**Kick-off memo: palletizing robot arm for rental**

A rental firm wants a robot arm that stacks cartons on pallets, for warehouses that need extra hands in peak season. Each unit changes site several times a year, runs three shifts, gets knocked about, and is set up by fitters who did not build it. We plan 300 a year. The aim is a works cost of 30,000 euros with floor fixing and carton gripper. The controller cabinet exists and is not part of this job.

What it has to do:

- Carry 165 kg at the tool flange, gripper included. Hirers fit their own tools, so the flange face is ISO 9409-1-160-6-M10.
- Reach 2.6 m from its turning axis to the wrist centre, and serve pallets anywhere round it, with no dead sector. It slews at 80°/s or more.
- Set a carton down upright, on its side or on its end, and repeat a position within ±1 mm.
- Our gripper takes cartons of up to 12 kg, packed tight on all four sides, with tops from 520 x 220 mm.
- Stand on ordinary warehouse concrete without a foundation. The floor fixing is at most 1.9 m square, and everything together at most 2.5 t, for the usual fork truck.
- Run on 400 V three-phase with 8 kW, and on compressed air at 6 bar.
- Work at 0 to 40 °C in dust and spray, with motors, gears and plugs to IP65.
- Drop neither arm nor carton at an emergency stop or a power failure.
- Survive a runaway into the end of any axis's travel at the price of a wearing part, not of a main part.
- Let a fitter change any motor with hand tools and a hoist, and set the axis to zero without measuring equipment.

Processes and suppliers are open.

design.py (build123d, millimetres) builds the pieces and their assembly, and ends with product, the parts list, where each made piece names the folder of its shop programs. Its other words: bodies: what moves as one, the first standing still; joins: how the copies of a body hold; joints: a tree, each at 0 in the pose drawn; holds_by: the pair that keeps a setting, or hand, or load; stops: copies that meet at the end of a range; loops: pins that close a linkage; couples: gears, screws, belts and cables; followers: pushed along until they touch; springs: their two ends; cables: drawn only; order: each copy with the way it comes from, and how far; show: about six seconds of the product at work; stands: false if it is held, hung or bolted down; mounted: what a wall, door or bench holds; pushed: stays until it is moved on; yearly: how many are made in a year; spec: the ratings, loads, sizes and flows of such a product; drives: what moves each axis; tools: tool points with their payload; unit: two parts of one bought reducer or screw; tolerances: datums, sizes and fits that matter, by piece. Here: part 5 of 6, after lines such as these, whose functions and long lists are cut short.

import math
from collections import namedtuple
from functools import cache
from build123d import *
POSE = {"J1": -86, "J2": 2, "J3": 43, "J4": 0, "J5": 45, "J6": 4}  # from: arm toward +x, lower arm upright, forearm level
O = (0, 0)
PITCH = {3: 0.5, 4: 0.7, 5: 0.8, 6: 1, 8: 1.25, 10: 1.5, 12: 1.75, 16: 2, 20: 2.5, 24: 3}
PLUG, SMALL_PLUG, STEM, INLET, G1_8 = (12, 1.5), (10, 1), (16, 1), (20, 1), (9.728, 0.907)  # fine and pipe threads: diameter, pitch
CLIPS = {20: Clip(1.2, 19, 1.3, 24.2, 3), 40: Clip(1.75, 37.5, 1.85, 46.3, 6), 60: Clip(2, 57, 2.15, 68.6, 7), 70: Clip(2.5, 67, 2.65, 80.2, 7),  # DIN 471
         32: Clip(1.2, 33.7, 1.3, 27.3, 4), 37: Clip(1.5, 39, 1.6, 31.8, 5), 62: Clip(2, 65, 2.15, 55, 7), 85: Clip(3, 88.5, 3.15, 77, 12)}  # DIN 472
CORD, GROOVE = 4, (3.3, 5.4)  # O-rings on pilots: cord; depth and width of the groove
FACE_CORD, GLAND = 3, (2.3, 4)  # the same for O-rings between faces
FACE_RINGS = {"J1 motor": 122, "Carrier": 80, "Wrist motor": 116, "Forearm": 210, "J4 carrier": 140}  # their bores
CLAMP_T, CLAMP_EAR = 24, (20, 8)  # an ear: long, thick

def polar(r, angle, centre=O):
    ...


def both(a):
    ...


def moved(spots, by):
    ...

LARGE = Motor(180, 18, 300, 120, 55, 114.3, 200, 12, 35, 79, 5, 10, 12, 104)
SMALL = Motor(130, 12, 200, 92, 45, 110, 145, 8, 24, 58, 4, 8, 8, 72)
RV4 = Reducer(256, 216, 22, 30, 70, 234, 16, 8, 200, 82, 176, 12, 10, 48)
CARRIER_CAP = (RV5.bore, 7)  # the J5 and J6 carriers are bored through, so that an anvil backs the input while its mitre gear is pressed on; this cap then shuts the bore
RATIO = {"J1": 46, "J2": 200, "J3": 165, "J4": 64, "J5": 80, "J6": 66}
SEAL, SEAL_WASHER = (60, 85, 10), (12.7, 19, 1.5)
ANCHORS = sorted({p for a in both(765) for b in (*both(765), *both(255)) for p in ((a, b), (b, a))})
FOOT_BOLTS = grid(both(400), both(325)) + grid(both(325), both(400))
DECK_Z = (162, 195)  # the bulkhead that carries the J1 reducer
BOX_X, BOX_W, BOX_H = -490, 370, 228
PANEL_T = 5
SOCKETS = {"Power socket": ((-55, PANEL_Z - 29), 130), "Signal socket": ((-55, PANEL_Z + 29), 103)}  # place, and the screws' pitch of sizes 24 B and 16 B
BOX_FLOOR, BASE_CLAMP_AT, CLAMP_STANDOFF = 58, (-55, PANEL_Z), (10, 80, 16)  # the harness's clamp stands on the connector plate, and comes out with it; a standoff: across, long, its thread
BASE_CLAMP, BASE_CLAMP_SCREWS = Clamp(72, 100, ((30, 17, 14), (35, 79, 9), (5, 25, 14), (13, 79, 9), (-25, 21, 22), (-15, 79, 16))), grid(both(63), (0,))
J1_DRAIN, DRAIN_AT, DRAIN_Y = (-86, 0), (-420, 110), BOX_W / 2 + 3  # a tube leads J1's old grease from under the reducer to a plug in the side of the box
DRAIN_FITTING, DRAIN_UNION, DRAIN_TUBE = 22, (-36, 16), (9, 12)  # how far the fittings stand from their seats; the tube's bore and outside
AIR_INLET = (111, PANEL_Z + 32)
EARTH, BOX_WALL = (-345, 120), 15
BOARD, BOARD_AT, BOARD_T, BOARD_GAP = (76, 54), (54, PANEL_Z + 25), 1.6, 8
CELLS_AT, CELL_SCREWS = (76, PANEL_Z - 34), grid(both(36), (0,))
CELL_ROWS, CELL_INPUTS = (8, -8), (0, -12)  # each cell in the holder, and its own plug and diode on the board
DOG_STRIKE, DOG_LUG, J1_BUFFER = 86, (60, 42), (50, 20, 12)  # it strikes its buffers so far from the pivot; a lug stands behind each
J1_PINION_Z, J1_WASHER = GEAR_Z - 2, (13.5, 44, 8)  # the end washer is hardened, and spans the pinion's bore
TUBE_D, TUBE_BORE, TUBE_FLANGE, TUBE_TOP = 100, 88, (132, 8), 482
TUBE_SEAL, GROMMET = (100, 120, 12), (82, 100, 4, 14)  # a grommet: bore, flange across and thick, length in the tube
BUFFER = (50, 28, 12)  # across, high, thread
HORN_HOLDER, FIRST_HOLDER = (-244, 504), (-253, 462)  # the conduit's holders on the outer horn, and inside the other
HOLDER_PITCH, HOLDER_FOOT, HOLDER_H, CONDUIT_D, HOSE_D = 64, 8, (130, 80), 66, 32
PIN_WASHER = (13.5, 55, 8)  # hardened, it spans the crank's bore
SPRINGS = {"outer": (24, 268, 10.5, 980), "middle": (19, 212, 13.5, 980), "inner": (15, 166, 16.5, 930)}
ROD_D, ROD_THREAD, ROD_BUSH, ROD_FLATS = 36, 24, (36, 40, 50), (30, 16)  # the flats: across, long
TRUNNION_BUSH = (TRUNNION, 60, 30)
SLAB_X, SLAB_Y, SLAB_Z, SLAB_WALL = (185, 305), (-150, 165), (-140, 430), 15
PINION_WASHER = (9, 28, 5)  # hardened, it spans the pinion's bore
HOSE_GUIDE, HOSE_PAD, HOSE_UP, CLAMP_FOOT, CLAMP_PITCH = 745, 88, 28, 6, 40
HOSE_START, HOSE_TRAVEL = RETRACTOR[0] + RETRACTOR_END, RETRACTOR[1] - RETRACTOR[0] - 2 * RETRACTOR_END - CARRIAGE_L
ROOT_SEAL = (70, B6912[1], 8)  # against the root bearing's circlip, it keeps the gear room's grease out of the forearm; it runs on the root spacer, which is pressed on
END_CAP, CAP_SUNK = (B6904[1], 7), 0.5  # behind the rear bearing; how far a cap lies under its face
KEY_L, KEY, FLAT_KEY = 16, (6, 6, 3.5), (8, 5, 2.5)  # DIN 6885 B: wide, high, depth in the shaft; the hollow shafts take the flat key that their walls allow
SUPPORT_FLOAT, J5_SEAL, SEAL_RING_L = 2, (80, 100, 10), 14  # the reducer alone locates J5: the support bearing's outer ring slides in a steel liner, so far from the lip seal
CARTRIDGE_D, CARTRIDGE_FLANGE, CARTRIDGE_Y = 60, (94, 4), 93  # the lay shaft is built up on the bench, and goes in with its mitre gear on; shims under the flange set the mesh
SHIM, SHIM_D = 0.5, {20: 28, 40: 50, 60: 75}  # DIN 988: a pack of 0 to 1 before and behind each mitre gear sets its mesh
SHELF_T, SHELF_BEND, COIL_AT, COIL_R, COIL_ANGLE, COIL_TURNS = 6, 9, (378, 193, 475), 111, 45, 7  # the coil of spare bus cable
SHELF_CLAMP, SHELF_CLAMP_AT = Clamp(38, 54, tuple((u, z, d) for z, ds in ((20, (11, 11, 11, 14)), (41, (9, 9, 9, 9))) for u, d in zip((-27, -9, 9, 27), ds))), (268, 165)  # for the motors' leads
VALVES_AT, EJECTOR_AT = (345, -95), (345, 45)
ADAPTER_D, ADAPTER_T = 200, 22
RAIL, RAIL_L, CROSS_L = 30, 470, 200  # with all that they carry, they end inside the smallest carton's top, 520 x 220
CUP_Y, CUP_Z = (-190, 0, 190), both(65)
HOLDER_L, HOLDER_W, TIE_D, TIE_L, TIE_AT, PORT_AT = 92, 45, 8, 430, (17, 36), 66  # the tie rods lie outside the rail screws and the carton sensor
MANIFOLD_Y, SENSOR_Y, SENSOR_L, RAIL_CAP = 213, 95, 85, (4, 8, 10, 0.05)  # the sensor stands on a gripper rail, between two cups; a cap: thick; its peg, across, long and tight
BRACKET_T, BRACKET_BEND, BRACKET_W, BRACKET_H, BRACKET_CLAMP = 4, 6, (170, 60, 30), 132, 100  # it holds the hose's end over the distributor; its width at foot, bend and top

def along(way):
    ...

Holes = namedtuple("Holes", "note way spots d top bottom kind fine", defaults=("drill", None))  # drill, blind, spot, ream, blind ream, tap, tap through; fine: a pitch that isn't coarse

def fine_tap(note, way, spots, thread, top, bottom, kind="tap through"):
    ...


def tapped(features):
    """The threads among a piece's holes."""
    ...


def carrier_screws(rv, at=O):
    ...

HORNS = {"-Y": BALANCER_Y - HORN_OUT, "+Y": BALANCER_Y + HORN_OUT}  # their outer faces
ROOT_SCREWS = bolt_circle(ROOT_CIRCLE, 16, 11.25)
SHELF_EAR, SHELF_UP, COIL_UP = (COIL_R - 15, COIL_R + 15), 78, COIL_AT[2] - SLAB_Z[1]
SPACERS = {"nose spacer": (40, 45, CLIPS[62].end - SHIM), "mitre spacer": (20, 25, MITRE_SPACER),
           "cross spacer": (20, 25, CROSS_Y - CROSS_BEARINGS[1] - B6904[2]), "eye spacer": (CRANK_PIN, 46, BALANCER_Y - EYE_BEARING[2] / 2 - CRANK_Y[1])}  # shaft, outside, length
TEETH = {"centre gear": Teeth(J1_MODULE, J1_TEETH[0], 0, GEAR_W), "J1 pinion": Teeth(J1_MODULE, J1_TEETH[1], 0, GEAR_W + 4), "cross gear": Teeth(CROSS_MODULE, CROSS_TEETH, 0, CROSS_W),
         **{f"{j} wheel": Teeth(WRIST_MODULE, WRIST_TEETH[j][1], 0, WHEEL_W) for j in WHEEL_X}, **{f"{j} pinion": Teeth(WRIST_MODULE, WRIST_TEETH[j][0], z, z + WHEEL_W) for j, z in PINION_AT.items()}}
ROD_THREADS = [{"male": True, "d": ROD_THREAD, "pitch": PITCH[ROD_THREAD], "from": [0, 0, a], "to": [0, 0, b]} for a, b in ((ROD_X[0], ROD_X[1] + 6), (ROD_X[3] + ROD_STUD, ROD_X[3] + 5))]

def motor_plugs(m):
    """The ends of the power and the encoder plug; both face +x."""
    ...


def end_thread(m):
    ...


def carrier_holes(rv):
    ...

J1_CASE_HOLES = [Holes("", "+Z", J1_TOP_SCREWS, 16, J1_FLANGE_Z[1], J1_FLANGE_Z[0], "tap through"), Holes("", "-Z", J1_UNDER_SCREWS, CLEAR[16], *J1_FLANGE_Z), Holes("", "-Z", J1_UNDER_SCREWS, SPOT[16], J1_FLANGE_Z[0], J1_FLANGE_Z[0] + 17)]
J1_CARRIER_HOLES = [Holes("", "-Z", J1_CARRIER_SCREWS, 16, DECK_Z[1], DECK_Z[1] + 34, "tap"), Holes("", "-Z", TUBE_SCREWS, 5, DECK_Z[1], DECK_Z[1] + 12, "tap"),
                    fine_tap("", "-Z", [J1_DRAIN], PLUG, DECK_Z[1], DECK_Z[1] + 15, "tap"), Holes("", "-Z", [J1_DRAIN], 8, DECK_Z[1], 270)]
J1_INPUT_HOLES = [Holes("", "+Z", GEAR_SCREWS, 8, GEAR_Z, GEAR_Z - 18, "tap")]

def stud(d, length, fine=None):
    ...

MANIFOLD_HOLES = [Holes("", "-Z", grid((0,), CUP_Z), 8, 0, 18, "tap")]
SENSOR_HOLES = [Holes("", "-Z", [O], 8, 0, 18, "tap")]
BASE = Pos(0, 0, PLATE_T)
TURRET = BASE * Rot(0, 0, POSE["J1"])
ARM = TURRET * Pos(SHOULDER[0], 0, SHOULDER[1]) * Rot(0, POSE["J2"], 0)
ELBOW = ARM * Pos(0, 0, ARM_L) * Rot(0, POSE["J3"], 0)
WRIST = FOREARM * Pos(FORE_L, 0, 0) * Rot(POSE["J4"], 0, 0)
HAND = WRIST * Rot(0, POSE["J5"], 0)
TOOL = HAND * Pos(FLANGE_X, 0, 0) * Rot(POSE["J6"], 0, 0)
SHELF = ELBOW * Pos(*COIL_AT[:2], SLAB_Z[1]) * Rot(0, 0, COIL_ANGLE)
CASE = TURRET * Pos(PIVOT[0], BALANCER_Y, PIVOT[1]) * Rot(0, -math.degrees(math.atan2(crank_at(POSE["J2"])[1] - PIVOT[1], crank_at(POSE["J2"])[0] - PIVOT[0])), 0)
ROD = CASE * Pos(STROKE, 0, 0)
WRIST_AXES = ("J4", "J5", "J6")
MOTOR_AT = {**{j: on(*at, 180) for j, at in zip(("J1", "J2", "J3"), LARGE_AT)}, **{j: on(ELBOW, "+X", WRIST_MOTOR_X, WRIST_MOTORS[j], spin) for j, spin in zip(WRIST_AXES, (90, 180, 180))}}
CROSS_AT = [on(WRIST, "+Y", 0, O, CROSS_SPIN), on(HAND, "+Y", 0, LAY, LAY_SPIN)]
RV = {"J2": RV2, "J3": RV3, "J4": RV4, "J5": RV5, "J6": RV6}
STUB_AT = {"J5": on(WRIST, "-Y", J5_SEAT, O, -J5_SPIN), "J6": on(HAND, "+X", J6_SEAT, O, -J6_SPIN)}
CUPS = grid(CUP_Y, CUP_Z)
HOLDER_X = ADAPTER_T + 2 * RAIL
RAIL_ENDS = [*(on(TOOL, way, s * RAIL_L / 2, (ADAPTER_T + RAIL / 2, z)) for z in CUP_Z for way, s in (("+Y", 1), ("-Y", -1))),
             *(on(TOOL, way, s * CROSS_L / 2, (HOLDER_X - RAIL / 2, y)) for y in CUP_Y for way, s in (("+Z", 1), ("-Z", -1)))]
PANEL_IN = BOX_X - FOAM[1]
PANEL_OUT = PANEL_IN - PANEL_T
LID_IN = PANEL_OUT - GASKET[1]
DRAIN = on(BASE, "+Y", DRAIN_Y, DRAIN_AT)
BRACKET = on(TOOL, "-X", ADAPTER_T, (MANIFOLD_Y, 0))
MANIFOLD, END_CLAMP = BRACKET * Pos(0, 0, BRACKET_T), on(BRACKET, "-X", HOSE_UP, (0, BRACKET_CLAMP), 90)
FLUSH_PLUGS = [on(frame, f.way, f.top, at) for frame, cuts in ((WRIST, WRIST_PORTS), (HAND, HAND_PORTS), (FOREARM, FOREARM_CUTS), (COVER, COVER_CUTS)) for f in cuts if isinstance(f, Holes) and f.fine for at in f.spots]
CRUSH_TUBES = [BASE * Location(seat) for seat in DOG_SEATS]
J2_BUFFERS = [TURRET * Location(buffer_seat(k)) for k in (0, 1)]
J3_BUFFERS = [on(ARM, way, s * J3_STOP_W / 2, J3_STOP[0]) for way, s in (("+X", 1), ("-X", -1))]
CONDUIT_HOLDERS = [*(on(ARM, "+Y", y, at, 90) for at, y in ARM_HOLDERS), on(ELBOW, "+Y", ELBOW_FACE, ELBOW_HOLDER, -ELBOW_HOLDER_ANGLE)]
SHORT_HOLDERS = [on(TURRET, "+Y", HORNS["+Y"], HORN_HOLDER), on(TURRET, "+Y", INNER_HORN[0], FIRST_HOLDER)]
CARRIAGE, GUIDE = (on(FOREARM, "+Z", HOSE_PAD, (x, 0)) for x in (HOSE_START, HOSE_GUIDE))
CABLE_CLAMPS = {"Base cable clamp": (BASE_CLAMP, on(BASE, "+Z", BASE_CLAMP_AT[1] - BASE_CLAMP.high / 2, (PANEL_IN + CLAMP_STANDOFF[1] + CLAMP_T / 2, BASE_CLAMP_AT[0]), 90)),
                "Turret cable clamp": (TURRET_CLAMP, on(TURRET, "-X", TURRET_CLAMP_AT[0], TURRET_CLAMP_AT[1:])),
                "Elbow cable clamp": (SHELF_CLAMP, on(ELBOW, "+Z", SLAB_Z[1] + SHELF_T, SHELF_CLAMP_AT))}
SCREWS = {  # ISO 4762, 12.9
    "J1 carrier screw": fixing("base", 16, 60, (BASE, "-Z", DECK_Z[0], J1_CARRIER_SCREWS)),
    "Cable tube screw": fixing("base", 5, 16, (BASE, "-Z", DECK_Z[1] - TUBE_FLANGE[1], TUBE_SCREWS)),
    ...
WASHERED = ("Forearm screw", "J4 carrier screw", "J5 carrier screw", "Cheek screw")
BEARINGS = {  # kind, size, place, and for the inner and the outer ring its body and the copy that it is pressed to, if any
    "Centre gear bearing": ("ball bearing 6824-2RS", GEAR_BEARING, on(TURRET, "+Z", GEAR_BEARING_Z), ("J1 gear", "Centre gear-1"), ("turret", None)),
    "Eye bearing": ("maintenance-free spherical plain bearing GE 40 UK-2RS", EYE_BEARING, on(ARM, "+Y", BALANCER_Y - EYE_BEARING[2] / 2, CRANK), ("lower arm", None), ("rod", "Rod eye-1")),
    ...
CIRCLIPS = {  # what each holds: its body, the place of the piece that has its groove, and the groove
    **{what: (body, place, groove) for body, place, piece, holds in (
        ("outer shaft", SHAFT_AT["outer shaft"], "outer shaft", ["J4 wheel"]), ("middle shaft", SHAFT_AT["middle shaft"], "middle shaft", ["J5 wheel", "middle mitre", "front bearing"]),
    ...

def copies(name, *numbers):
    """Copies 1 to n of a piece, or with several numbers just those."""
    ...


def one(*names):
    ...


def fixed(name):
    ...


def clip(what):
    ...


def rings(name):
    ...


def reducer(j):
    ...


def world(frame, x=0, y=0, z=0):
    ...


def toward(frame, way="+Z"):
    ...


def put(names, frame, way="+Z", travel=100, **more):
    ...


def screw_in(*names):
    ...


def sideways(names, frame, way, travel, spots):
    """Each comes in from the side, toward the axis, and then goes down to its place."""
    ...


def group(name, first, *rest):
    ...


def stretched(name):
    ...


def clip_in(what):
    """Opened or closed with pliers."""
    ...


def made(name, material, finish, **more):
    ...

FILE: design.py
def bought(name, what, finish="zinc steel", material="steel", **more):
    return {name: {"bought": what, "finish": finish, "material": material, **more}}


def unit(j, what, grams, threads):
    finishes = {"case": RED if j in ("J2", "J3", "J4", "J6") else "steel", "carrier": "steel", "input": "steel"}
    return {f"{j} reducer {part}": {"bought": what, "finish": finishes[part], "material": "steel", "grams": g, **({"threads": t} if t else {})} for part, g, t in zip(finishes, grams, threads)}


RED, BLACK, ALU = "#a8141e paint", "#121314 paint", "aluminium"
IRON, A356, C45, CRMO, AL6061 = "ductile iron", "aluminium A356", "steel C45", "alloy steel 42CrMo4", "aluminium 6061-T6"
LARGE_MOTOR = "AC servo motor 180 flange 7 kW 400 V, 33 N m rated to 2000 rpm, 95 N m peak, 3000 rpm at most, 24 V brake 45 N m, multi-turn absolute encoder, thermistor, shaft seal"
WRIST_MOTOR = "AC servo motor 130 flange 2.9 kW 400 V, 9.6 N m rated, 28 N m peak, 3000 rpm, 24 V brake 15 N m, multi-turn absolute encoder, thermistor, shaft seal"
PIECES = [
    made("Floor plate", "mild steel S235", RED), made("Base", IRON, RED), made("Turret", IRON, RED), made("Lower arm", IRON, RED), made("Balancer case", IRON, RED),
    *(made(name, A356, RED) for name in ("Elbow housing", "Forearm", "Wrist body", "Tilting housing")),  # heat-treated to T6 before they are machined
    *(made(name, "mild steel S235", RED) for name in ("Connector plate", "Battery lid", "Hatch", "Balancer cover")), made("Cheek", AL6061, RED), made("Gear cover", AL6061, RED),
    made("Plate gasket", "foam", "black rubber"), *(made(name, "rubber NBR", "black rubber") for name in ("Lid gasket", "Hatch gasket", "Cover gasket")),
    made("Battery board", "FR4", "green plastic"), *(made(name, CRMO, RED) for name in ("Stop dog", "Dog pin", "Trunnion")), made("Crush tube", "mild steel S235", RED),
    made("Cable tube", C45, "steel"), made("Rod guide", C45, "steel"),
    *(made(name[0].upper() + name[1:], CRMO, "steel") for name in TEETH),
    made("Lay cartridge", C45, "steel"), made("Bearing liner", C45, "steel"), made("Seal ring", "bearing steel 100Cr6", "steel"),
    *(made(name.capitalize(), C45, "steel") for name in ("root spacer", *SPACERS)),
    *(made(name, C45, "steel") for name in ("Piston", "Rod eye", "Outer shaft", "Middle shaft")), *(made(name, CRMO, "steel") for name in ("Inner shaft", "Cross shaft")),
    made("Rod", CRMO, "chrome", threads=ROD_THREADS), made("Balancer pin", CRMO, "steel"), made("Nose sleeve", C45, "steel"),
    *(made(f"{which.capitalize()} spring", "spring steel", "blackened steel") for which in SPRINGS),
    made("Tool flange", C45, "blackened steel"), made("Gripper adapter", AL6061, "#1a1b1d paint"), *(made(name, "aluminium 5052-H32", ALU) for name in ("Valve shelf", "Hose bracket")),
    made("Gripper rail", "aluminium 6063-T6", ALU), made("Cross rail", "aluminium 6063-T6", ALU), made("Cup holder", AL6061, ALU), made("Tie rod", AL6061, ALU),
    bought("Large motor", LARGE_MOTOR, BLACK, grams=24000), bought("Large motor shaft", LARGE_MOTOR, "steel", grams=9000, threads=end_thread(LARGE)),
    bought("Wrist motor", WRIST_MOTOR, BLACK, grams=9000), bought("Wrist motor shaft", WRIST_MOTOR, "steel", grams=3000, threads=end_thread(SMALL)),
    unit("J1", "hollow RV cycloidal reducer 46:1, 4500 N m rated, with main bearings and seals", (42000, 56000, 9000), (tapped(J1_CASE_HOLES), tapped(J1_CARRIER_HOLES), tapped(J1_INPUT_HOLES))),
    *(unit(j, f"{kind}RV cycloidal reducer {RATIO[j]}:1, {torque} N m rated, with seals and main bearings for {tilt} N m of tilt", grams, (None, tapped(carrier_holes(RV[j])), None)) for j, kind, torque, tilt, grams in (
        ("J2", "compact ", 5400, 13000, (24000, 41000, 1400)), ("J3", "compact ", 4500, 9000, (18000, 30000, 1400)), ("J4", "hollow ", 1200, 2900, (7000, 13000, 800)),
        ("J5", "compact ", 800, 2100, (3500, 5500, 500)), ("J6", "compact ", 780, 2100, (3500, 5500, 200)))),
    bought("J5 mitre gear", "mitre gear, module 3, 30 teeth, case-hardened, bore 40 with a keyway of 8 cut to order", "steel"),
    bought("J6 mitre gear", "mitre gear, module 2.5, 22 teeth, case-hardened, bore 20 with keyway", "steel"),
    *(bought(f"{name} O-ring", f"O-ring {bore} x {CORD} NBR", "black rubber", "rubber NBR") for name, bore in (("J1", 420), ("J2", 315), ("J3", 275), ("J4", 208), ("Wrist", 152), ("Tube", 92))),  # drawn stretched in their grooves
    *(bought(f"{name} O-ring", f"ORING {bore}x{FACE_CORD}", "black rubber", "rubber NBR") for name, bore in FACE_RINGS.items()),
    *(bought(f"Circlip {d} mm", f"circlip DIN 471 {d} x {c.thick}" if c.root < d else f"circlip JV {d} x {c.thick}, for a groove to DIN 472", "blackened steel", "spring steel", flexible=d > 20) for d, c in CLIPS.items()),
    *(bought(name, "radial lip seal DIN 3760 {} x {} x {} {}".format(*size, rubber), "black rubber", f"rubber {rubber}") for name, size, rubber in (
        ("Tube lip seal", TUBE_SEAL, "NBR"), ("Input lip seal", SEAL, "FKM"), ("Root lip seal", ROOT_SEAL, "FKM"), ("J5 lip seal", J5_SEAL, "NBR"))),
    *(bought(name, "self-lubricating bronze bush DIN 1850 {} x {} x {}".format(*size), "bronze", "phosphor bronze") for name, size in (("Trunnion bush", TRUNNION_BUSH), ("Rod bush", ROD_BUSH))),
    *(bought(name, "polyurethane buffer {} x {} with M{} stud".format(*BUFFER), finish, "TPU", threads=stud(BUFFER[2], 1.25 * BUFFER[2])) for name, finish in (("J2 buffer", "#c9a24a plastic"), ("J3 buffer", "#2c2d2f plastic"))),
    bought("J1 buffer", "polyurethane buffer {} x {} on a steel foot with M{} thread".format(*J1_BUFFER), "#2c2d2f plastic", "TPU", threads=tapped([Holes("", "-Z", [O], J1_BUFFER[2], 0, 1.25 * J1_BUFFER[2], "tap")])),
    *(bought(name, f"shims DIN 988 {d} x {SHIM_D[d]}, a pack of {SHIM}", "steel") for name, d in (("Large shim", 40), ("Small shim", 20), ("Cartridge shim", CARTRIDGE_D))),
    bought("Flange washer", "hardened washer ISO 7089 10, 300 HV", RED),
    *(bought(name, "sealing end cap {} x {}".format(*size), "black rubber", "rubber NBR") for name, size in (("End cap", END_CAP), ("Carrier cap", CARRIER_CAP))),
    *(bought(name, f"split cable clamp with rubber inserts for {len(clamp.holes)} cables", "black plastic", "PA6-GF30") for name, (clamp, place) in CABLE_CLAMPS.items()),
    bought("Anchor stud", "bonded anchor stud M20, the part above the floor", threads=[{"male": True, "d": 20, "pitch": PITCH[20], "from": [0, 0, 95], "to": [0, 0, 0]}]),
    {name: {"bought": what} for name, what in (("Anchor washer", "ISO7089 M20"), ("Anchor nut", "ISO4032 M20"), ("Foot dowel", "ISO2338 20x60"), ("Foot washer", "ISO7089 M24"), ("Foot bolt", "ISO4017 M24x80"),
                                               ("Air inlet nut", "ISO4035 M20x1"), ("Piston nut", "ISO7040 M24"), ("Cheek dowel", "ISO2338 10x40"), ("Tool dowel", "ISO2338 10x24"), ("Tie rod set screw", "ISO4026 M6x8"),
                                               ("Earth washer", "ISO7089 M8"), ("Earth nut", "ISO7040 M8"), ("First holder nut", "ISO7040 M8"), ("End clamp nut", "ISO7040 M6"), ("Forearm dowel", "ISO2338 10x32"))},
    *(bought(name, "shaft end washer {} x {} x {}, hardened and tempered to 40 HRC".format(*size))
      for name, size in (("J1 end washer", J1_WASHER), ("Pinion washer", PINION_WASHER), ("Balancer pin washer", PIN_WASHER))),
    bought("End screw seal", "bonded seal {} x {} x {}".format(*SEAL_WASHER)),
    bought("Key", f"parallel key DIN 6885 B 6 x 6 x {KEY_L}", "steel"), bought("Flat key", f"parallel key DIN 6885-3 B 8 x 5 x {KEY_L}", "steel"),
    bought("Grease plug", "hexagon screw plug M12 x 1.5 with seal", threads=stud(PLUG[0], 12, PLUG[1])),
    bought("Wrist grease plug", "socket screw plug DIN 906 M10 x 1, sealed in the thread", threads=stud(SMALL_PLUG[0], 8, SMALL_PLUG[1])),
    bought("Power socket", "heavy-duty connector 24 B, bulkhead housing, coded pin insert with 9 contacts of 50 A, 21 of 20 A and earth, 690 V", "grey paint", "aluminium", grams=480),
    bought("Signal socket", "heavy-duty connector 16 B, bulkhead housing, coded socket insert with 72 contacts of 10 A and earth, 250 V", "grey paint", "aluminium", grams=330),
    bought("Air inlet", "bulkhead push-in union M20 x 1 for 10 mm tube", "nickel", "brass", threads=stud(INLET[0], 18, INLET[1])),
    bought("Board standoff", "hexagon standoff M3 x 8, male and female", "brass", "brass", threads=stud(3, PANEL_T) + tapped([Holes("", "+Z", [O], 3, BOARD_GAP, 2, "tap")])),
    bought("Clamp standoff", f"hexagon standoff M6 x {CLAMP_STANDOFF[1]}, male and female", threads=stud(6, PANEL_T) + tapped([Holes("", "+Z", [O], 6, CLAMP_STANDOFF[1], CLAMP_STANDOFF[1] - CLAMP_STANDOFF[2], "tap")])),
    bought("Drain fitting", f"push-in fitting M12 x 1.5 with seal, for {DRAIN_TUBE[1]} mm tube", "nickel", "brass", threads=stud(PLUG[0], 10, PLUG[1])),
    bought("Drain union", f"bulkhead push-in fitting M20 x 1 for {DRAIN_TUBE[1]} mm tube, with a port M12 x 1.5", "nickel", "brass",
           threads=stud(INLET[0], 18, INLET[1]) + tapped([fine_tap("", "+Z", [O], PLUG, DRAIN_UNION[1], 0)])),
    bought("Encoder cell pack", "holder with two ER14505 lithium primary cells 3.6 V 2.4 Ah, each with its own leads and plug", "#1c6fb5 plastic", "PP", grams=55),
    bought("Conduit holder", "conduit holder NW 70 on a 130 mm post, with a rib for strain relief", "black plastic", "PA6-GF30"),
    bought("Short conduit holder", "conduit holder NW 70 on an 80 mm post, with a rib for strain relief and a rubber cable star", "black plastic", "PA6-GF30"),
    bought("Harness grommet", f"open cable grommet for a hole of {TUBE_BORE}", "black rubber", "TPU"), bought("Hose clamp", "conduit holder NW 29", "light grey plastic", "PA6"),
    bought("Hose end clamp", "conduit holder NW 29 with a rib for strain relief", "light grey plastic", "PA6"),
    *(bought(f"Retractor {part}", f"linear conduit retractor NW 29, {HOSE_TRAVEL} mm stroke, with a constant-force spring of 30 N and a clamp on its carriage", finish, "aluminium", grams=grams)
      for part, finish, grams in (("rail", BLACK, 150), ("carriage", ALU, 130))),
    bought("Valve block", "solenoid valve block, 3 bistable valves 24 V 1 W, with a bus node and an M12 sensor input", "light grey paint", "aluminium", grams=750),
    bought("Vacuum ejector", "multistage vacuum ejector with filter, silencer, non-return valve and vacuum switch 24 V", ALU, "aluminium", grams=900),
    bought("Vacuum distributor", "vacuum distributor, one inlet, six outlets for 8 mm tube, each with a flow valve that shuts off an open cup", ALU, "aluminium", grams=280, threads=tapped(MANIFOLD_HOLES)),
    bought("Carton sensor", "diffuse photoelectric sensor 24 V 30 mA on a post with M8 thread", "white plastic", "ABS", grams=60, threads=tapped(SENSOR_HOLES)),
    bought("Rail cap", "end cap 30 x 30 with a ribbed peg", "black plastic", "LDPE"),
    bought("Push-in fitting", "push-in fitting G1/8 with seal, for 8 mm tube", "nickel", "brass", threads=stud(G1_8[0], 7, G1_8[1])),
    bought("Cup stem", "sprung level compensator M16 x 1, 25 mm stroke, with a barbed nipple", "nickel", "brass", grams=190, threads=stud(STEM[0], 16, STEM[1])),
    bought("Suction cup", "bellows suction cup 60 mm, polyurethane", "#dfe83a plastic", "TPU"),
    *(bought(f"{name} {ring} ring", kind, "steel") for name, (kind, *rest) in BEARINGS.items() for ring in ("inner", "outer")),
    # All screws, the rod's end in its eye and the cup stems go in with thread lock.
    {name: {"bought": f"ISO4762 M{d}x{length}", "finish": "zinc steel" if d < 8 or "motor" in name or name == "J1 top screw" else
            RED if name in ("Forearm screw", "J4 case screw", "J4 carrier screw", "J2 case screw", "J3 case screw", "J6 case screw", "J5 carrier screw", "Cheek screw") else "blackened steel"}
     for name, (body, d, length, places) in SCREWS.items()}]

UNDER_HEADS = [name for name in WASHERED for place in SCREWS[name][3]]
ROOT_WASHERS, WRIST_WASHERS, CARRIER_WASHERS, CHEEK_WASHERS = ([f"Flange washer-{k}" for k, screw in enumerate(UNDER_HEADS, 1) if screw == name] for name in WASHERED)
BODIES = {
    "base": one("Floor plate", "Base", "J1 reducer carrier", "Cable tube") + ["Grease plug-10"],
    "stop dog": one("Stop dog"),
    "turret": [*one("Turret", "J1 reducer case", "J1 O-ring", "Tube lip seal", "J2 reducer case", "J2 O-ring", "Input lip seal", "J1 motor O-ring", "Turret cable clamp"), *copies("Large motor", 2), *copies("J2 buffer", 2),
               *copies("Grease plug", 4), *copies("Trunnion", 2), *copies("Short conduit holder", 2), *copies("First holder nut", 2)],
    "J1 gear": one("Centre gear", "J1 reducer input"),
    "J1 rotor": one("Large motor shaft", "J1 pinion", "J1 end washer"),
    "J2 rotor": ["Large motor shaft-2", "J2 reducer input-1", "End screw seal-1"],
    "lower arm": [*one("Lower arm", "J2 reducer carrier", "J3 reducer carrier", "Balancer pin", "Eye spacer", "Balancer pin washer"), *copies("Carrier O-ring", 2), *copies("J3 buffer", 2), *copies("Conduit holder", 2)],
    "balancer": [*one("Balancer case", "Rod guide", "Balancer cover", "Outer spring", "Middle spring", "Inner spring"), *copies("Rod bush", 2), *copies("Trunnion bush", 2), "Grease plug-9"],
    "rod": one("Rod", "Piston", "Piston nut", "Rod eye"),
    "elbow": [*one("Elbow housing", "J3 reducer case", "J3 O-ring", "Hatch", "Hatch gasket", "Forearm", "Forearm O-ring", "J4 reducer case", "J4 O-ring", "Valve shelf", "Elbow cable clamp", "Valve block", "Vacuum ejector"), "Large motor-3",
              *one("Forearm dowel", "End cap", "Root lip seal", "Retractor rail"), *copies("Input lip seal", 2, 3), *copies("Wrist grease plug", 5, 6), *ROOT_WASHERS,
              "Conduit holder-3", *copies("Wrist motor", 3), *copies("Wrist motor O-ring", 3), *copies("Grease plug", 5, 6, 7, 8), *copies("Hose clamp", 3)],
    "hose carriage": one("Retractor carriage"),
    "J3 rotor": ["Large motor shaft-3", "J3 reducer input-1", "End screw seal-2"],
    **{f"{j} rotor": [f"Wrist motor shaft-{k}", f"{j} pinion-1", f"Pinion washer-{k}"] for k, j in enumerate(WRIST_AXES, 1)},
    "outer shaft": [*one("Outer shaft", "J4 wheel", "J4 reducer input", "Root spacer"), *copies("Flat key", 1, 2)],
    "middle shaft": [*one("Middle shaft", "J5 wheel", "J5 mitre gear", "Nose spacer"), *copies("Flat key", 3, 4), *copies("Large shim", 1, 2)],
    "inner shaft": [*one("Inner shaft", "J6 wheel", "J6 mitre gear", "Mitre spacer"), *copies("Key", 1, 2), *copies("Small shim", 1, 2)],
    "wrist": [*one("Wrist body", "J4 reducer carrier", "J4 carrier O-ring", "Nose sleeve", "Seal ring", "J5 reducer case", "Wrist O-ring"), *copies("Wrist grease plug", 2), *WRIST_WASHERS],
    "J5 input": ["J5 reducer input-1", "J5 mitre gear-2", "Flat key-5", *copies("Large shim", 3, 4)],
    "cross shaft": ["Cross shaft-1", "Cross gear-1", "J6 mitre gear-2", "Mitre spacer-2", "Cross spacer-1", *copies("Key", 3, 4), *copies("Small shim", 3, 4)],
    "hand": [*one("Tilting housing", "Cheek", "Gear cover", "Cover gasket", "J5 reducer carrier", "J6 reducer case"), "Wrist O-ring-2", *copies("Wrist grease plug", 3, 4, 7, 8), *copies("Cheek dowel", 2),
             *one("Bearing liner", "J5 lip seal", "Lay cartridge", "Cartridge shim", "Carrier cap"), *CARRIER_WASHERS, *CHEEK_WASHERS],
    "lay shaft": ["Cross shaft-2", "Cross gear-2", "J6 mitre gear-3", "Mitre spacer-3", "Cross spacer-2", *copies("Key", 5, 6), *copies("Small shim", 5, 6)],
    "J6 input": ["J6 reducer input-1", "J6 mitre gear-4", "Key-7", *copies("Small shim", 7, 8)],
    "tool": [*one("Tool flange", "J6 reducer carrier", "Tool dowel", "Gripper adapter", "Vacuum distributor", "Carton sensor"), *copies("Rail cap", len(RAIL_ENDS)), *copies("Gripper rail", 2), *copies("Cross rail", 3), *copies("Tie rod", 2),
             *one("Hose bracket", "Hose end clamp"), "Carrier cap-2", *copies("End clamp nut", 2), *(c for name in ("Cup holder", "Tie rod set screw", "Push-in fitting", "Cup stem", "Suction cup") for c in copies(name, len(CUPS)))]}
for name, entry in SCREWS.items():
    BODIES[entry[0]] += fixed(name)
for what, entry in CIRCLIPS.items():
    BODIES[entry[0]].append(clip(what))
for name, entry in BEARINGS.items():
    for ring, (body, seat) in zip(rings(name), entry[3:]):
        BODIES[body].append(ring)

# Each gear is keyed, and lies between a spacer or shoulder and a circlip; its light fit only centres it.
PRESSED = [*((ring, seat) for name, entry in BEARINGS.items() for ring, (body, seat) in zip(rings(name), entry[3:]) if seat),
           ("J4 wheel-1", "Outer shaft-1"), ("J5 wheel-1", "Middle shaft-1"), ("J6 wheel-1", "Inner shaft-1"), ("J5 mitre gear-1", "Middle shaft-1"), ("J5 mitre gear-2", "J5 reducer input-1"),
           ("J6 mitre gear-1", "Inner shaft-1"), ("J6 mitre gear-2", "Cross shaft-1"), ("J6 mitre gear-3", "Cross shaft-2"), ("J6 mitre gear-4", "J6 reducer input-1"),
           ("Cross gear-1", "Cross shaft-1"), ("Cross gear-2", "Cross shaft-2"), ("Rod guide-1", "Balancer case-1"), ("Dog pin-1", "Base-1"), ("Tool dowel-1", "Tool flange-1"),
           ("Forearm dowel-1", "Elbow housing-1"), ("End cap-1", "Elbow housing-1"), ("Input lip seal-3", "Forearm-1"), ("Carrier cap-1", "J5 reducer carrier-1"), ("Carrier cap-2", "J6 reducer carrier-1"),
           ("Bearing liner-1", "Tilting housing-1"), ("J5 lip seal-1", "Bearing liner-1"), ("Seal ring-1", "Wrist body-1"), ("Root lip seal-1", "Forearm-1"), ("Root spacer-1", "Outer shaft-1"),
           ("Harness grommet-1", "Cable tube-1"), ("Harness grommet-2", "Cable tube-1"), ("Tube lip seal-1", "Turret-1"), ("Input lip seal-1", "Turret-1"), ("Input lip seal-2", "Elbow housing-1"),
           *((c, seat) for name, seat in (("Trunnion bush", "Balancer case-1"), ("Rod bush", "Rod guide-1"), ("Foot dowel", "Floor plate-1"), ("Cheek dowel", "Cheek-1")) for c in copies(name, 2)),
           *zip(copies("Rail cap", len(RAIL_ENDS)), [rail for rail in copies("Gripper rail", 2) + copies("Cross rail", 3) for end in range(2)])]


def wrist_motor(j, k):
    return [group(f"{j} motor", [f"Wrist motor-{k}", f"Wrist motor shaft-{k}"], put(f"{j} pinion-1", ELBOW, "+X"), put(f"Pinion washer-{k}", ELBOW, "+X", 20), *screw_in(f"{j} end screw")),
            put(f"Wrist motor O-ring-{4 - k}", ELBOW, "-X", 10), put(f"@{j} motor", ELBOW, "-X", 400), *screw_in(f"{j} motor screw")]


def coaxial_drive(j, k, frame):
    """J2 and J3: reducer from the left, seal and motor from the right. The input gear goes in with its reducer here; in service it comes out on the motor."""
    return [group(f"{j} reducer", reducer(j), stretched(f"{j} O-ring-1")), put(f"@{j} reducer", frame, "+Y", 200), *screw_in(f"{j} case screw"), put(f"Input lip seal-{k - 1}", frame, "-Y", 80),
            put([f"Large motor-{k}", f"Large motor shaft-{k}"], frame, "-Y", 150), *screw_in(f"{j} motor screw"), put(f"End screw seal-{k - 1}", frame, "+Y", 60), *screw_in(f"{j} end screw")]


def cross_shaft(name, k, place):
    return group(f"{name} shaft", f"Cross shaft-{k}", put(rings(f"{name} bearing A"), place, "-Z", 40), put(rings(f"{name} bearing B"), place, "+Z", 45),
                 put(f"Mitre spacer-{k + 1}", place, "-Z", 30), put(f"Cross spacer-{k}", place, "+Z", 35), put(f"Small shim-{2 * k + 1}", place, "-Z", 30),
                 put(copies("Key", 2 * k + 1, 2 * k + 2), place, "+X", 20))


def shimmed(gear, k, frame, way, travel):
    """A mitre gear between its two packs of shims."""
    shims = "Large shim" if gear == "J5" else "Small shim"
    return [put(name, frame, way, travel) for name in (f"{shims}-{2 * k - 1}", f"{gear} mitre gear-{k}", f"{shims}-{2 * k}")]


def keyed(steps, key):
    """The key goes in after the shims that lie behind its gear."""
    return [steps[0], key, *steps[1:]]


J3_DRIVE = coaxial_drive("J3", 3, ELBOW)
ORDER = [
    {"put": ["Floor plate-1"]}, put(copies("Anchor stud", len(ANCHORS)), BASE), put(copies("Anchor washer", len(ANCHORS)), BASE), put(copies("Anchor nut", len(ANCHORS)), BASE), put(copies("Foot dowel", 2), BASE),
    group("cable tube", "Cable tube-1", stretched("Tube O-ring-1")),
    group("J1", reducer("J1"), stretched("J1 O-ring-1"), put("@cable tube", BASE, "-Z", 320), *screw_in("Cable tube screw"), put("Centre gear-1", BASE), *screw_in("Centre gear screw"),
          put(rings("Centre gear bearing"), BASE), put("Turret-1", BASE, "+Z", 250), *screw_in("J1 top screw", "J1 under screw"), put("Tube lip seal-1", BASE, "+Z", 30),
          put("Harness grommet-1", BASE, "-Z", 25), put("Harness grommet-2", BASE, "+Z", 25), put("Drain fitting-1", BASE, "-Z", 25), put("Turret cable clamp-1", TURRET, "-X", 20),
          {"put": fixed("Turret clamp screw"), "path": [[100 * c for c in toward(TURRET, "-X")], [0, 0, 500]]}),
    group("pedestal", "Base-1", put("Drain union-1", DRAIN, "+Z", 50), put("Grease plug-10", DRAIN, "+Z", 25), put("@J1", BASE, "+Z", 200), *screw_in("J1 carrier screw")),
    put("@pedestal", BASE), *sideways(copies("Foot washer", 8), BASE, "+Z", 20, FOOT_BOLTS), *sideways(copies("Foot bolt", 8), BASE, "+Z", 100, FOOT_BOLTS),
    group("connector plate", "Connector plate-1", put(one(*SOCKETS), BASE, "-X", 40), *screw_in("Socket screw"), put("Air inlet-1", BASE, "-X", 40), put("Air inlet nut-1", BASE, "+X", 40),
          put(copies("Board standoff", 4), BASE, "+X", 20), put("Battery board-1", BASE, "+X", 20), *screw_in("Board screw"), put(copies("Clamp standoff", 2), BASE, "+X", 20), put("Base cable clamp-1", BASE, "+X", 20), *screw_in("Base clamp screw")),
    group("battery lid", "Battery lid-1", put("Encoder cell pack-1", BASE, "+X", 30), *screw_in("Cell pack screw")),
    put("Earth washer-1", BASE, "+Z", 20), *screw_in("Earth screw"), {"put": ["Earth nut-1"], "path": [[0, 0, -40], [0, -40, 0], [-200, 0, 0]]},
    put("Plate gasket-1", BASE, "-X", 20), put("@connector plate", BASE, "-X", 140), *screw_in("Connector plate screw"),
    put("Lid gasket-1", BASE, "-X", 50), put("@battery lid", BASE, "-X", 60), *screw_in("Battery lid screw"),
    *(put(f"{name}-{k}", BASE, "+Z", 60) for k in (1, 2) for name in ("Crush tube", "J1 buffer")), *(put(f"J1 buffer screw-{k}", place, "-Z", 140) for k, place in enumerate(CRUSH_TUBES, 1)),
    put("Stop dog-1", BASE, "+Z", 60), put("Dog pin-1", BASE, "+Z", 110),
    group("J1 motor", one("Large motor", "Large motor shaft"), put("J1 pinion-1", BASE, "-Z"), put("J1 end washer-1", BASE, "-Z", 20), *screw_in("J1 end screw")),
    put("J1 motor O-ring-1", BASE, "+Z", 10), put("@J1 motor", BASE, "+Z", 160), *screw_in("J1 motor screw"), put(copies("Grease plug", 2), BASE, "+Z", 25), put(copies("Grease plug", 3, 4), TURRET, "-Y", 70),
    put("Short conduit holder-2", TURRET, "+Y", 20), *screw_in("First holder screw"), put(copies("First holder nut", 2), TURRET, "+Y", 15),
    *coaxial_drive("J2", 2, TURRET), *(put(f"J2 buffer-{k}", place, "+Z", 25) for k, place in enumerate(J2_BUFFERS, 1)),
    group("lower arm", "Lower arm-1", put(copies("Carrier O-ring", 2), ARM, "-Y", 15)), put("@lower arm", ARM, "+Y", 120), *screw_in("J2 carrier screw"), *(put(f"J3 buffer-{k}", place, "+Z", 25) for k, place in enumerate(J3_BUFFERS, 1)),
    group("piston", "Rod-1", put("Piston-1", ROD, "-X"), put("Piston nut-1", ROD, "-X", 45)),
    group("eye", "Rod eye-1", put(rings("Eye bearing"), ROD, "+Y", 50), clip_in("eye bearing")),
    group("rod guide", "Rod guide-1", put("Rod bush-1", CASE, "-X", 60), put("Rod bush-2", CASE, "+X", 80)),
    group("balancer", "Balancer case-1", put("Trunnion bush-1", CASE, "+Y", 40), put("Trunnion bush-2", CASE, "-Y", 40), put("@rod guide", CASE, "-X", 730), put(one("Outer spring", "Middle spring", "Inner spring"), CASE, "-X", 720),
          put("@piston", CASE, "-X", 780), put("@eye", CASE, "+X", 50), put("Eye spacer-1", CASE, "-Y", 20), put("Balancer cover-1", CASE, "-X", 20), *screw_in("Balancer cover screw"), put("Grease plug-9", CASE, "-X", 20)),
    put("@balancer", CASE, "+Z", 280), put("Trunnion-1", CASE, "+Y"), *screw_in("Left trunnion screw"), put("Trunnion-2", CASE, "-Y"), *screw_in("Right trunnion screw"),
    put("Balancer pin-1", CASE, "+Y", 230), put("Balancer pin washer-1", CASE, "-Y", 10), *screw_in("Balancer pin screw"),
    group("J4 reducer", reducer("J4"), stretched("J4 O-ring-1"), put("Nose sleeve-1", WRIST, "+X", 20), *screw_in("Nose screw")),
    group("outer shaft", "Outer shaft-1", put(rings("Root bearing"), ELBOW, "-X")),
    cross_shaft("Cross", 1, CROSS_AT[0]), cross_shaft("Lay", 2, CROSS_AT[1]),
    group("wrist body", "Wrist body-1", put("Seal ring-1", WRIST, "+Y", 50), put("@Cross shaft", WRIST, "+Y"), clip_in("cross bearing"), *shimmed("J6", 2, WRIST, "-Y", 180)[1:], clip_in("cross mitre"),
          put("J4 carrier O-ring-1", WRIST, "-X", 50), *(put(f"Wrist grease plug-{k}", FLUSH_PLUGS[k - 1], "+Z", 15) for k in (1, 2))),
    group("J5 reducer", reducer("J5"), stretched("Wrist O-ring-1"), *keyed(shimmed("J5", 2, WRIST, "+Y", 40), put("Flat key-5", STUB_AT["J5"], "+X", 20)), clip_in("J5 mitre"), put("Carrier cap-1", WRIST, "-Y", 20)),
    group("J6 reducer", reducer("J6"), stretched("Wrist O-ring-2"), *keyed(shimmed("J6", 4, HAND, "-X", 30), put("Key-7", STUB_AT["J6"], "+X", 20)), clip_in("J6 mitre"), put("Carrier cap-2", HAND, "+X", 20)),
    group("lay cartridge", "Lay cartridge-1", put("@Lay shaft", HAND, "+Y"), clip_in("lay bearing"), *shimmed("J6", 3, HAND, "-Y", 30)[1:], clip_in("lay mitre"),
          put("Cross gear-2", HAND, "+Y", 40), clip_in("lay gear"), put("Cartridge shim-1", HAND, "-Y")),
    group("hand", "Tilting housing-1", put("Bearing liner-1", HAND, "+Y", 70), put("J5 lip seal-1", HAND, "+Y", 70), put("@lay cartridge", HAND, "+Y", 120), *screw_in("Cartridge screw"),
          *(put(f"Wrist grease plug-{k}", FLUSH_PLUGS[k - 1], "+Z", 15) for k in (3, 4)),
          put("@J6 reducer", HAND, "+X"), *screw_in("J6 case screw"), put("Tool flange-1", HAND, "+X", 20), *screw_in("J6 carrier screw"), put("Tool dowel-1", HAND, "+X", 30)),
    group("forearm", "Forearm-1", put("@outer shaft", ELBOW, "-X", 650), clip_in("root bearing"), put("Input lip seal-3", ELBOW, "+X", 90), put("Flat key-2", ELBOW, "+Y", 20),
          put("@J4 reducer", ELBOW, "+X", 60), *screw_in("J4 case screw"), *(put(f"Wrist grease plug-{k}", FLUSH_PLUGS[k - 1], "+Z", 15) for k in (5, 6)),
          put("Root spacer-1", ELBOW, "-X", 70), put("Root lip seal-1", ELBOW, "-X", 70), put("Flat key-1", ELBOW, "+Y", 20), put("J4 wheel-1", ELBOW, "-X", 45), clip_in("J4 wheel"),
          put("Middle shaft-1", ELBOW, "-X", 980), put(rings("Nose bearing"), ELBOW, "+X", 60), clip_in("nose bearing"), put("Nose spacer-1", ELBOW, "+X", 40), put(rings("Middle bearing"), ELBOW, "-X", 60),
          put("Flat key-3", ELBOW, "+Y", 20), put("J5 wheel-1", ELBOW, "-X", 30), clip_in("J5 wheel"), *keyed(shimmed("J5", 1, ELBOW, "+X", 50), put("Flat key-4", ELBOW, "+Y", 20)), clip_in("middle mitre"),
          put("Inner shaft-1", ELBOW, "-X", 1010), put(rings("Front bearing"), ELBOW, "+X", 40), clip_in("front bearing"), put("Mitre spacer-1", ELBOW, "+X", 30),
          put("Key-1", ELBOW, "+Y", 20), put("J6 wheel-1", ELBOW, "-X", 40), clip_in("J6 wheel"), *keyed(shimmed("J6", 1, ELBOW, "+X", 30), put("Key-2", ELBOW, "+X", 30)), clip_in("inner mitre"),
          put("@wrist body", ELBOW, "+X", 310), *sideways(WRIST_WASHERS, WRIST, "+X", 3, carrier_screws(RV4)), *sideways(fixed("J4 carrier screw"), WRIST, "+X", 58, carrier_screws(RV4)),
          put("@J5 reducer", WRIST, "-Y", 110), *screw_in("J5 case screw"), put("@hand", WRIST, "+Y", 280), put(rings("Support bearing"), WRIST, "+Y", 60),
          clip_in("support bearing"), put("Cross gear-1", WRIST, "+Y", 40), clip_in("cross gear"), put("Cover gasket-1", WRIST, "+Y", 10), put("Gear cover-1", WRIST, "+Y", 20), *screw_in("Gear cover screw"),
          put(copies("Wrist grease plug", 7, 8), WRIST, "+Y", 15), put("Cheek-1", WRIST, "-Y", 20), put(copies("Cheek dowel", 2), WRIST, "-Y", 50),
          put(CARRIER_WASHERS + CHEEK_WASHERS, WRIST, "-Y", 20), *screw_in("J5 carrier screw", "Cheek screw")),
    J3_DRIVE[0],
    group("upper arm", "Elbow housing-1", *J3_DRIVE[1:], put("Forearm dowel-1", ELBOW, "+X", 30), put(copies("Grease plug", 5, 6, 7, 8), ELBOW, "-Y", 25),
          put("Forearm O-ring-1", ELBOW, "+X", 10), put("@forearm", ELBOW, "+X", 140), *sideways(ROOT_WASHERS, ELBOW, "+X", 3, ROOT_SCREWS), *sideways(fixed("Forearm screw"), ELBOW, "+X", 50, ROOT_SCREWS),
          put(rings("Rear bearing"), ELBOW, "-X", 40), put("End cap-1", ELBOW, "-X", 20)),
    put("@upper arm", ARM, "-Y"), *screw_in("J3 carrier screw"), *(step for k, j in enumerate(WRIST_AXES, 1) for step in wrist_motor(j, k)), put("Hatch gasket-1", ELBOW, "+X", 10), put("Hatch-1", ELBOW, "+X", 20), *screw_in("Hatch screw, thread lock"),
    put("Valve shelf-1", ELBOW, "+Z", 20), *screw_in("Shelf screw, thread lock"), put(one("Valve block", "Vacuum ejector"), ELBOW, "+Z", 30), *screw_in("Valve screw"),
    put(copies("Hose clamp", 2, 3), SHELF, "+X", 20), *screw_in("Coil clamp screw"), put("Elbow cable clamp-1", ELBOW, "+Z", 20), *screw_in("Elbow clamp screw"),
    put(["Short conduit holder-1", *copies("Conduit holder", 3)], ARM, "+Y", 20), *screw_in("Horn holder screw", "Arm holder screw", "Elbow holder screw"),
    put(one("Hose clamp"), ELBOW, "+Z", 20), *screw_in("Hose clamp screw"), put(one("Retractor rail", "Retractor carriage"), ELBOW, "+Z", 20), *screw_in("Retractor screw"),
    put("Gripper adapter-1", TOOL, "+X", 30), *screw_in("Adapter screw"),
    group("hose bracket", "Hose bracket-1", put("Hose end clamp-1", BRACKET, "-X", 20), *screw_in("End clamp screw"), put(copies("End clamp nut", 2), BRACKET, "+X", 20)),
    group("gripper", "Cross rail-2", put(copies("Gripper rail", 2), TOOL, "-X", 20), put(copies("Cross rail", 1, 3), TOOL, "+X", 20), put(copies("Cup holder", len(CUPS)), TOOL, "+X", 20), *screw_in("Cup holder screw"),
          put("@hose bracket", TOOL, "-X", 20), put("Vacuum distributor-1", TOOL, "+Z", 180), *screw_in("Distributor screw"), *(put(f"Rail cap-{k}", place, "+Z", 20) for k, place in enumerate(RAIL_ENDS, 1)),
          put(copies("Push-in fitting", 1, 3, 5), TOOL, "+Z", 20), put(copies("Push-in fitting", 2, 4, 6), TOOL, "-Z", 20),
          put(copies("Cup stem", len(CUPS)), TOOL, "+X", 30), put(copies("Suction cup", len(CUPS)), TOOL, "+X", 20), put(copies("Tie rod", 2), TOOL, "+Y", 500),
          put(copies("Tie rod set screw", 1, 3, 5), TOOL, "-Z", 20), put(copies("Tie rod set screw", 2, 4, 6), TOOL, "+Z", 20), put("Carton sensor-1", TOOL, "+X", 20), *screw_in("Sensor screw")),
    put("@gripper", TOOL, "+X", 30), *screw_in("Rail screw")]

FRAMES = {"base": BASE, "turret": TURRET, "lower arm": ARM, "elbow": ELBOW, "hose carriage": ELBOW, "wrist": WRIST, "hand": HAND, "tool": TOOL}


def via(body, at, way):
    return [body, world(FRAMES[body], *at), toward(FRAMES[body], way)]


def through(body, place, at=(0, 0, 0), way="+X"):
    return [body, world(place, *at), toward(place, way)]


def cable(d, finish, *points):
    return {"d": d, "finish": finish, "through": list(points)}

def plug(body, j, k):
    return through(body, MOTOR_AT[j], motor_plugs(SMALL if j in WRIST_AXES else LARGE)[k], "-X")


def clamped(body, name, k, way):
    """The way through a cable clamp's hole."""
    clamp, place = CABLE_CLAMPS[name]
    u, z, d = clamp.holes[k]
    return [through(body, place, (u, s * CLAMP_T / 2 * along(way).Y, z), way) for s in both(1)]


def service_loop(lane):
    """A bow under the bulkhead, which lets the connector plate come out by 200, and up the cable tube."""
    x, y = polar(lane[1], POSE["J1"] + 90, polar(lane[0], POSE["J1"]))
    return [via("base", (-120, -215 - x, 70 - y), "+X"), via("base", (x, -110, 70 - y), "+Y"), via("base", (x, y, 185), "+Z"), via("turret", (*lane, TUBE_TOP), "+Z")]


def riser(k, lane):
    """From a socket through the clamp behind it."""
    u, z, d = BASE_CLAMP.holes[k]
    return [via("base", (PANEL_IN + 13, *moved([(u, z - BASE_CLAMP.high / 2)], BASE_CLAMP_AT)[0]), "+X"), *clamped("base", "Base cable clamp", k, "-Y"), *service_loop(lane)]


def coiled():
    """Seven turns, one amid six, through the two clamps on the shelf's ears."""
    lanes = [polar(10.5, 60 * k) for k in range(COIL_TURNS - 1)] + [O]
    return [through("elbow", SHELF, (HOSE_UP + u, *polar(COIL_R + v, a, (0, COIL_UP))), (0, *polar(1, a + 90))) for u, v in lanes for a in (0, 90, 180, 270)]


CONDUIT_END = through("elbow", CONDUIT_HOLDERS[2], (60, 0, HOLDER_H[0]))
CONDUIT_START = through("turret", SHORT_HOLDERS[1], (30, 0, HOLDER_H[1]), "-X")
HOSE_END, HOSE_MOUTH = through("hose carriage", CARRIAGE, (0, 0, HOSE_UP)), through("tool", BRACKET, (0, 0, BRACKET_CLAMP - 12), "-Z")
TRUNK_LANES = (-20, -6), (-14, 22), (12, 26)
AIR_RISER = [via("base", (PANEL_OUT + 28, *AIR_INLET), "+X"), via("base", (-330, 20, 185), (1, -1, -0.2)), *service_loop(TRUNK_LANES[2])]
PORTS_Z = SLAB_Z[1] + SHELF_T + 19
CABLES = [
    cable(14, "grey plastic", *riser(0, (15, -30)), *clamped("turret", "Turret cable clamp", 0, "-Y"), via("turret", (-30, -38, 665), (-1, 0, 0.1)), via("turret", (-200, -45, 680), (-1, -0.2, 0.2)),
          via("turret", (-290, -110, 730), (0, -0.6, 1)), plug("turret", "J1", 0)),
    cable(9, "black rubber", *riser(1, (14, -12)), *clamped("turret", "Turret cable clamp", 1, "-Y"), via("turret", (-30, -20, 700), (-1, 0, 0.4)), via("turret", (-170, -45, 750), (-1, -0.4, 0.4)),
          via("turret", (-225, -115, 810), (0, -0.7, 1)), plug("turret", "J1", 1)),
    cable(14, "black rubber", *riser(2, (30, -15)), *clamped("turret", "Turret cable clamp", 2, "-Y"), via("turret", (105, -140, 665), (0.1, -1, 0.2)), via("turret", (170, -335, 715), (1, -0.7, 0.3)), plug("turret", "J2", 0)),
    cable(9, "black rubber", *riser(3, (33, 6)), *clamped("turret", "Turret cable clamp", 3, "-Y"), via("turret", (115, -170, 700), (0.1, -1, 0.2)), via("turret", (200, -400, 725), (1, -0.5, 0.2)), plug("turret", "J2", 1)),
    *(cable(d, finish, *start, via("turret", (lane[0] - 40, 25, 540), (-1, 0.2, 0.3)), via("turret", (-135, 75, 502), (-1, 0.7, -0.7)), CONDUIT_START)
      for (d, finish, start), lane in zip(((22, "black rubber", riser(4, TRUNK_LANES[0])), (16, "black rubber", riser(5, TRUNK_LANES[1])), (10, "blue plastic", AIR_RISER)), TRUNK_LANES)),
    cable(DRAIN_TUBE[1], "white plastic", via("base", (*J1_DRAIN, DECK_Z[1] - DRAIN_FITTING), "-Z"), via("base", (-138, 18, 118), (-1, 0.35, -0.08)), via("base", (-360, 92, 110), (-1, 0.3, 0)),
          through("base", DRAIN, (0, 0, DRAIN_UNION[0]), "+Z")),  # J1's drain
    cable(CONDUIT_D, "black plastic", CONDUIT_START, through("turret", SHORT_HOLDERS[1], (-30, 0, HOLDER_H[1]), "-X"), via("turret", (-480, 320, 465), (0, 1, 0.1)), via("turret", (HORN_HOLDER[0] - 40, HORNS["+Y"] + HOLDER_H[1], HORN_HOLDER[1]), "+X"),
          via("turret", (HORN_HOLDER[0] + 40, HORNS["+Y"] + HOLDER_H[1], HORN_HOLDER[1]), "+X"), via("turret", (170, 520, 500), (1, 0, 0.1)), via("lower arm", (50, 470, 60), (0.3, -0.05, 1)),
          *(through("lower arm", place, (x, 0, HOLDER_H[0]), "-X") for place in CONDUIT_HOLDERS[:2] for x in (30, -30)), via("lower arm", (0, 560, 1270), (-0.1, 0, 1)),
          through("elbow", CONDUIT_HOLDERS[2], (-40, 0, HOLDER_H[0])), CONDUIT_END),
    *(cable(SHELF_CLAMP.holes[hole][2], finish, CONDUIT_END, via("elbow", (262 + SHELF_CLAMP.holes[hole][0] / 2, 270, 450), (0, -1, 0.3)), *clamped("elbow", "Elbow cable clamp", hole, "-Y"),
            via("elbow", (*over, 475), (-1, -0.5, 0)), *(via("elbow", *p) for p in way), plug("elbow", j, k)) for hole, finish, j, k, over, way in (
        (3, "black rubber", "J3", 0, (170, 55), [((-60, -50, 420), (-1, -0.6, -0.7)), ((-150, -160, 240), (-0.4, -0.5, -1)), ((-200, -215, 55), (-0.1, -0.1, -1))]),
        (7, "black rubber", "J3", 1, (170, 40), [((-55, -85, 425), (-1, -0.8, -0.7)), ((-130, -210, 240), (-0.3, -0.5, -1)), ((-155, -278, 45), (-0.1, -0.1, -1))]),
        (0, "light grey plastic", "J4", 0, (130, 100), []), (4, "black rubber", "J4", 1, (90, 115), []),
        (1, "light grey plastic", "J5", 0, (170, 25), [((45, -215, 420), (-0.3, -1, -0.8))]), (5, "black rubber", "J5", 1, (150, 70), [((-25, -190, 430), (-0.3, -1, -0.9))]),
        (2, "light grey plastic", "J6", 0, (190, 0), [((70, -215, 400), (-0.2, -0.7, -1)), ((30, -245, 230), (-0.1, 0, -1))]),
        (6, "black rubber", "J6", 1, (150, 10), [((-80, -170, 420), (-0.3, -0.8, -1)), ((-55, -220, 225), (0.2, 0, -1))]))),
    *(cable(d, finish, CONDUIT_END, via("elbow", (262, 290, 480), (0.1, -0.6, 1)), via("elbow", (280, y + 110, 562), (0.2, -1, 0.1)), via("elbow", (VALVES_AT[0] - 16, y, z), "-Z"))
      for d, finish, y, z in ((10, "blue plastic", VALVES_AT[1] + 28, 530), (6, "black rubber", EJECTOR_AT[1], 548))),
    cable(10, "#7fd070 plastic", CONDUIT_END, via("elbow", (290, 335, 415), (1, -0.3, 0.3)), *coiled(), through("elbow", SHELF, (-45, 60, 60), (-0.6, 0, 1)),
          via("elbow", (300, 40, 600), (0.2, -1, 0)), via("elbow", (VALVES_AT[0] - 16, VALVES_AT[1], 530), "-Z")),  # the valves' bus
    cable(8, "black rubber", via("elbow", (VALVES_AT[0] + 48, VALVES_AT[1], PORTS_Z), "+X"), via("elbow", (440, -70, 500), (0, 0.5, 1)), via("elbow", (EJECTOR_AT[0] + 30, EJECTOR_AT[1] - 25, 515), (-1, 0.3, 0))),  # blow-off
    cable(8, "blue plastic", via("elbow", (VALVES_AT[0] + 48, VALVES_AT[1] + 28, PORTS_Z), "+X"), via("elbow", (428, -40, 470), "+Y"), via("elbow", (EJECTOR_AT[0] + 30, EJECTOR_AT[1] - 25, 490), "-X")),  # suction on
    cable(12, "black rubber", via("elbow", (EJECTOR_AT[0] + 48, EJECTOR_AT[1], PORTS_Z), "+X"), via("elbow", (490, -20, 465), (0.1, -1, -0.1)), via("elbow", (418, -102, 410), (-1, -0.1, -0.4)),
          via("hose carriage", (348, -50, 382), (0, 1, -0.35)), HOSE_END),  # with a loop to pay out
    cable(5, "black rubber", via("elbow", (VALVES_AT[0] - 16, VALVES_AT[1] - 28, 530), "+Z"), via("elbow", (390, -140, 580), "+X"), via("elbow", (455, -130, 480), (0, 0.2, -1)),
          via("hose carriage", (366, -45, 366), (-0.3, 1, -0.1)), HOSE_END),  # the carton sensor's lead, from the valve block's input, with a loop to pay out
    cable(HOSE_D, "black plastic", HOSE_END, through("elbow", GUIDE, (10, 0, HOSE_UP)), via("wrist", (-330, 5, 170), (1, 0, 0.45)), via("wrist", (55, 15, 315), (1, 0.4, -0.05)),
          via("hand", (-25, 215, 225), (0.3, 0.55, -1)), through("tool", BRACKET, (0, 0, BRACKET_CLAMP + 12), "-Z"), HOSE_MOUTH),
    cable(12, "black rubber", HOSE_MOUTH, through("tool", MANIFOLD, (0, 0, 50), "-Z")),
    *(cable(8, "black rubber", via("tool", (ADAPTER_T - BRACKET_T - 12, MANIFOLD_Y - 27, lane), "-Y"), via("tool", (ADAPTER_T + 14, MANIFOLD_Y - 65, lane * 0.8), (1, -0.5, 0)), *(
        [via("tool", (HOLDER_X + 22, 105, lane * 0.7), (0.2, -1, 0)), via("tool", (HOLDER_X + PORT_AT - 8, y + 45, lane * 0.3), (0.2, -1, 0))] if y < CUP_Y[2] else [via("tool", (HOLDER_X + 35, y - 35, lane * 0.2), (1, 0.2, 0))]),
        via("tool", (HOLDER_X + PORT_AT, y, z - math.copysign(RAIL / 2 + 14, z)), (0, 0, z))) for (y, z), lane in zip(CUPS, (-8, 8, -24, 24, -40, 40))),
    cable(5, "black rubber", HOSE_MOUTH, via("tool", (-40, MANIFOLD_Y - 4, 30), (0.3, -0.3, 1)), via("tool", (8, 182, 100), (1, -1, 0.3)), via("tool", (50, 148, 92), (1, -0.4, -0.4)), via("tool", (ADAPTER_T + RAIL + SENSOR_L - 35, SENSOR_Y + 27, CUP_Z[1]), "-Y")),
    *(cable(2, finish, via("base", (LID_IN + 9, CELLS_AT[0] - 29, CELLS_AT[1] + row + 2 * s), (1, -0.6, 0)), via("base", (BOX_X + 85 + row + 3 * s, 40 + row + 3 * s, 130), "+Z"),
            via("base", (PANEL_IN + BOARD_GAP + BOARD_T, BOARD_AT[0] - 26, BOARD_AT[1] + port + s), "-X")) for row, port in zip(CELL_ROWS, CELL_INPUTS) for finish, s in (("red plastic", 1), ("black plastic", -1))),
    cable(5, "black rubber", via("base", (PANEL_IN + BOARD_GAP + BOARD_T, BOARD_AT[0] + 10, BOARD_AT[1] + 18), "+X"), via("base", (BOX_X + 50, 30, 178), "-Y"), via("base", (PANEL_IN + 13, -16, SOCKETS["Signal socket"][0][1] + 8), "-X")),
    cable(5, "#7dbb2a plastic", via("base", (PANEL_IN + 13, -6, SOCKETS["Power socket"][0][1] - 6), "+X"), via("base", (-430, 70, 80), (1, 1.5, -0.1)), via("base", (-310, 125, 80), "+X"), via("base", (-260, 125, 135), "+Z"),
          via("base", (EARTH[0] + 8, EARTH[1], BOX_H - BOX_WALL - 4), (-1, 0, 0.4)))]  # earth, as slack as the harness


# Electrics. The drives, the stop circuit and the 24 V supply are in the controller's cabinet, which is left out.
#   560 V DC link, six servo drives: power socket -> J1 and J2 power cables (4 x 4 mm2, 16 A rated, 45 A peak), and in the trunk J3 (the same) and J4 to J6 (4 x 1.5 mm2, 6 A, 18 A)
#   24 V 8 A, six brake outputs of the safety board: a pair in each power cable; the stop button cuts the drives and drops the brakes
#   5 V 1 A, six encoder inputs with the thermistors: signal socket -> J1 and J2 encoder cables, and in the trunk J3 to J6
#   3.6 V 1 mA from the cell pack: each cell -> its diode on the battery board -> signal socket -> a pair in each encoder cable
#   24 V 0.5 A, three outputs and two inputs: signal socket -> trunk -> the ejector's vacuum switch, and the valve block's bus node -> its M12 input -> hose -> carton sensor
#   earth: the power socket's earth contact and housing -> connector plate, and by its own lead -> the base's earth screw; the fourth core of each power cable -> motor, turret and elbow
#   air 0.6 MPa: inlet -> 10 mm tube in the conduit -> valve block (suction, blow-off, one spare) -> ejector with non-return valve -> hose -> distributor with six flow valves -> six cups
# Each supply has its fuse in the cabinet, and the cells theirs on the battery board. The valves are bistable, so a stop drops no carton.
# The two sockets differ in size and gender. Every line is held on the connector plate, and again on the turret (the motors' in their clamp, the rest in the cable star
# of the first conduit holder), and takes J1's twist in the 1.1 m between. The leads that leave the conduit are clamped on the shelf.
product = {
    "name": "Six-axis palletizing robot arm, 165 kg",
    "yearly": 300,
    "pieces": {name: entry for piece in PIECES for name, entry in piece.items()},
    "bodies": BODIES,
    "joins": [[*pair, "press"] for pair in PRESSED] + [[*pair, "snap"] for pair in zip(copies("Suction cup", len(CUPS)), copies("Cup stem", len(CUPS)))],
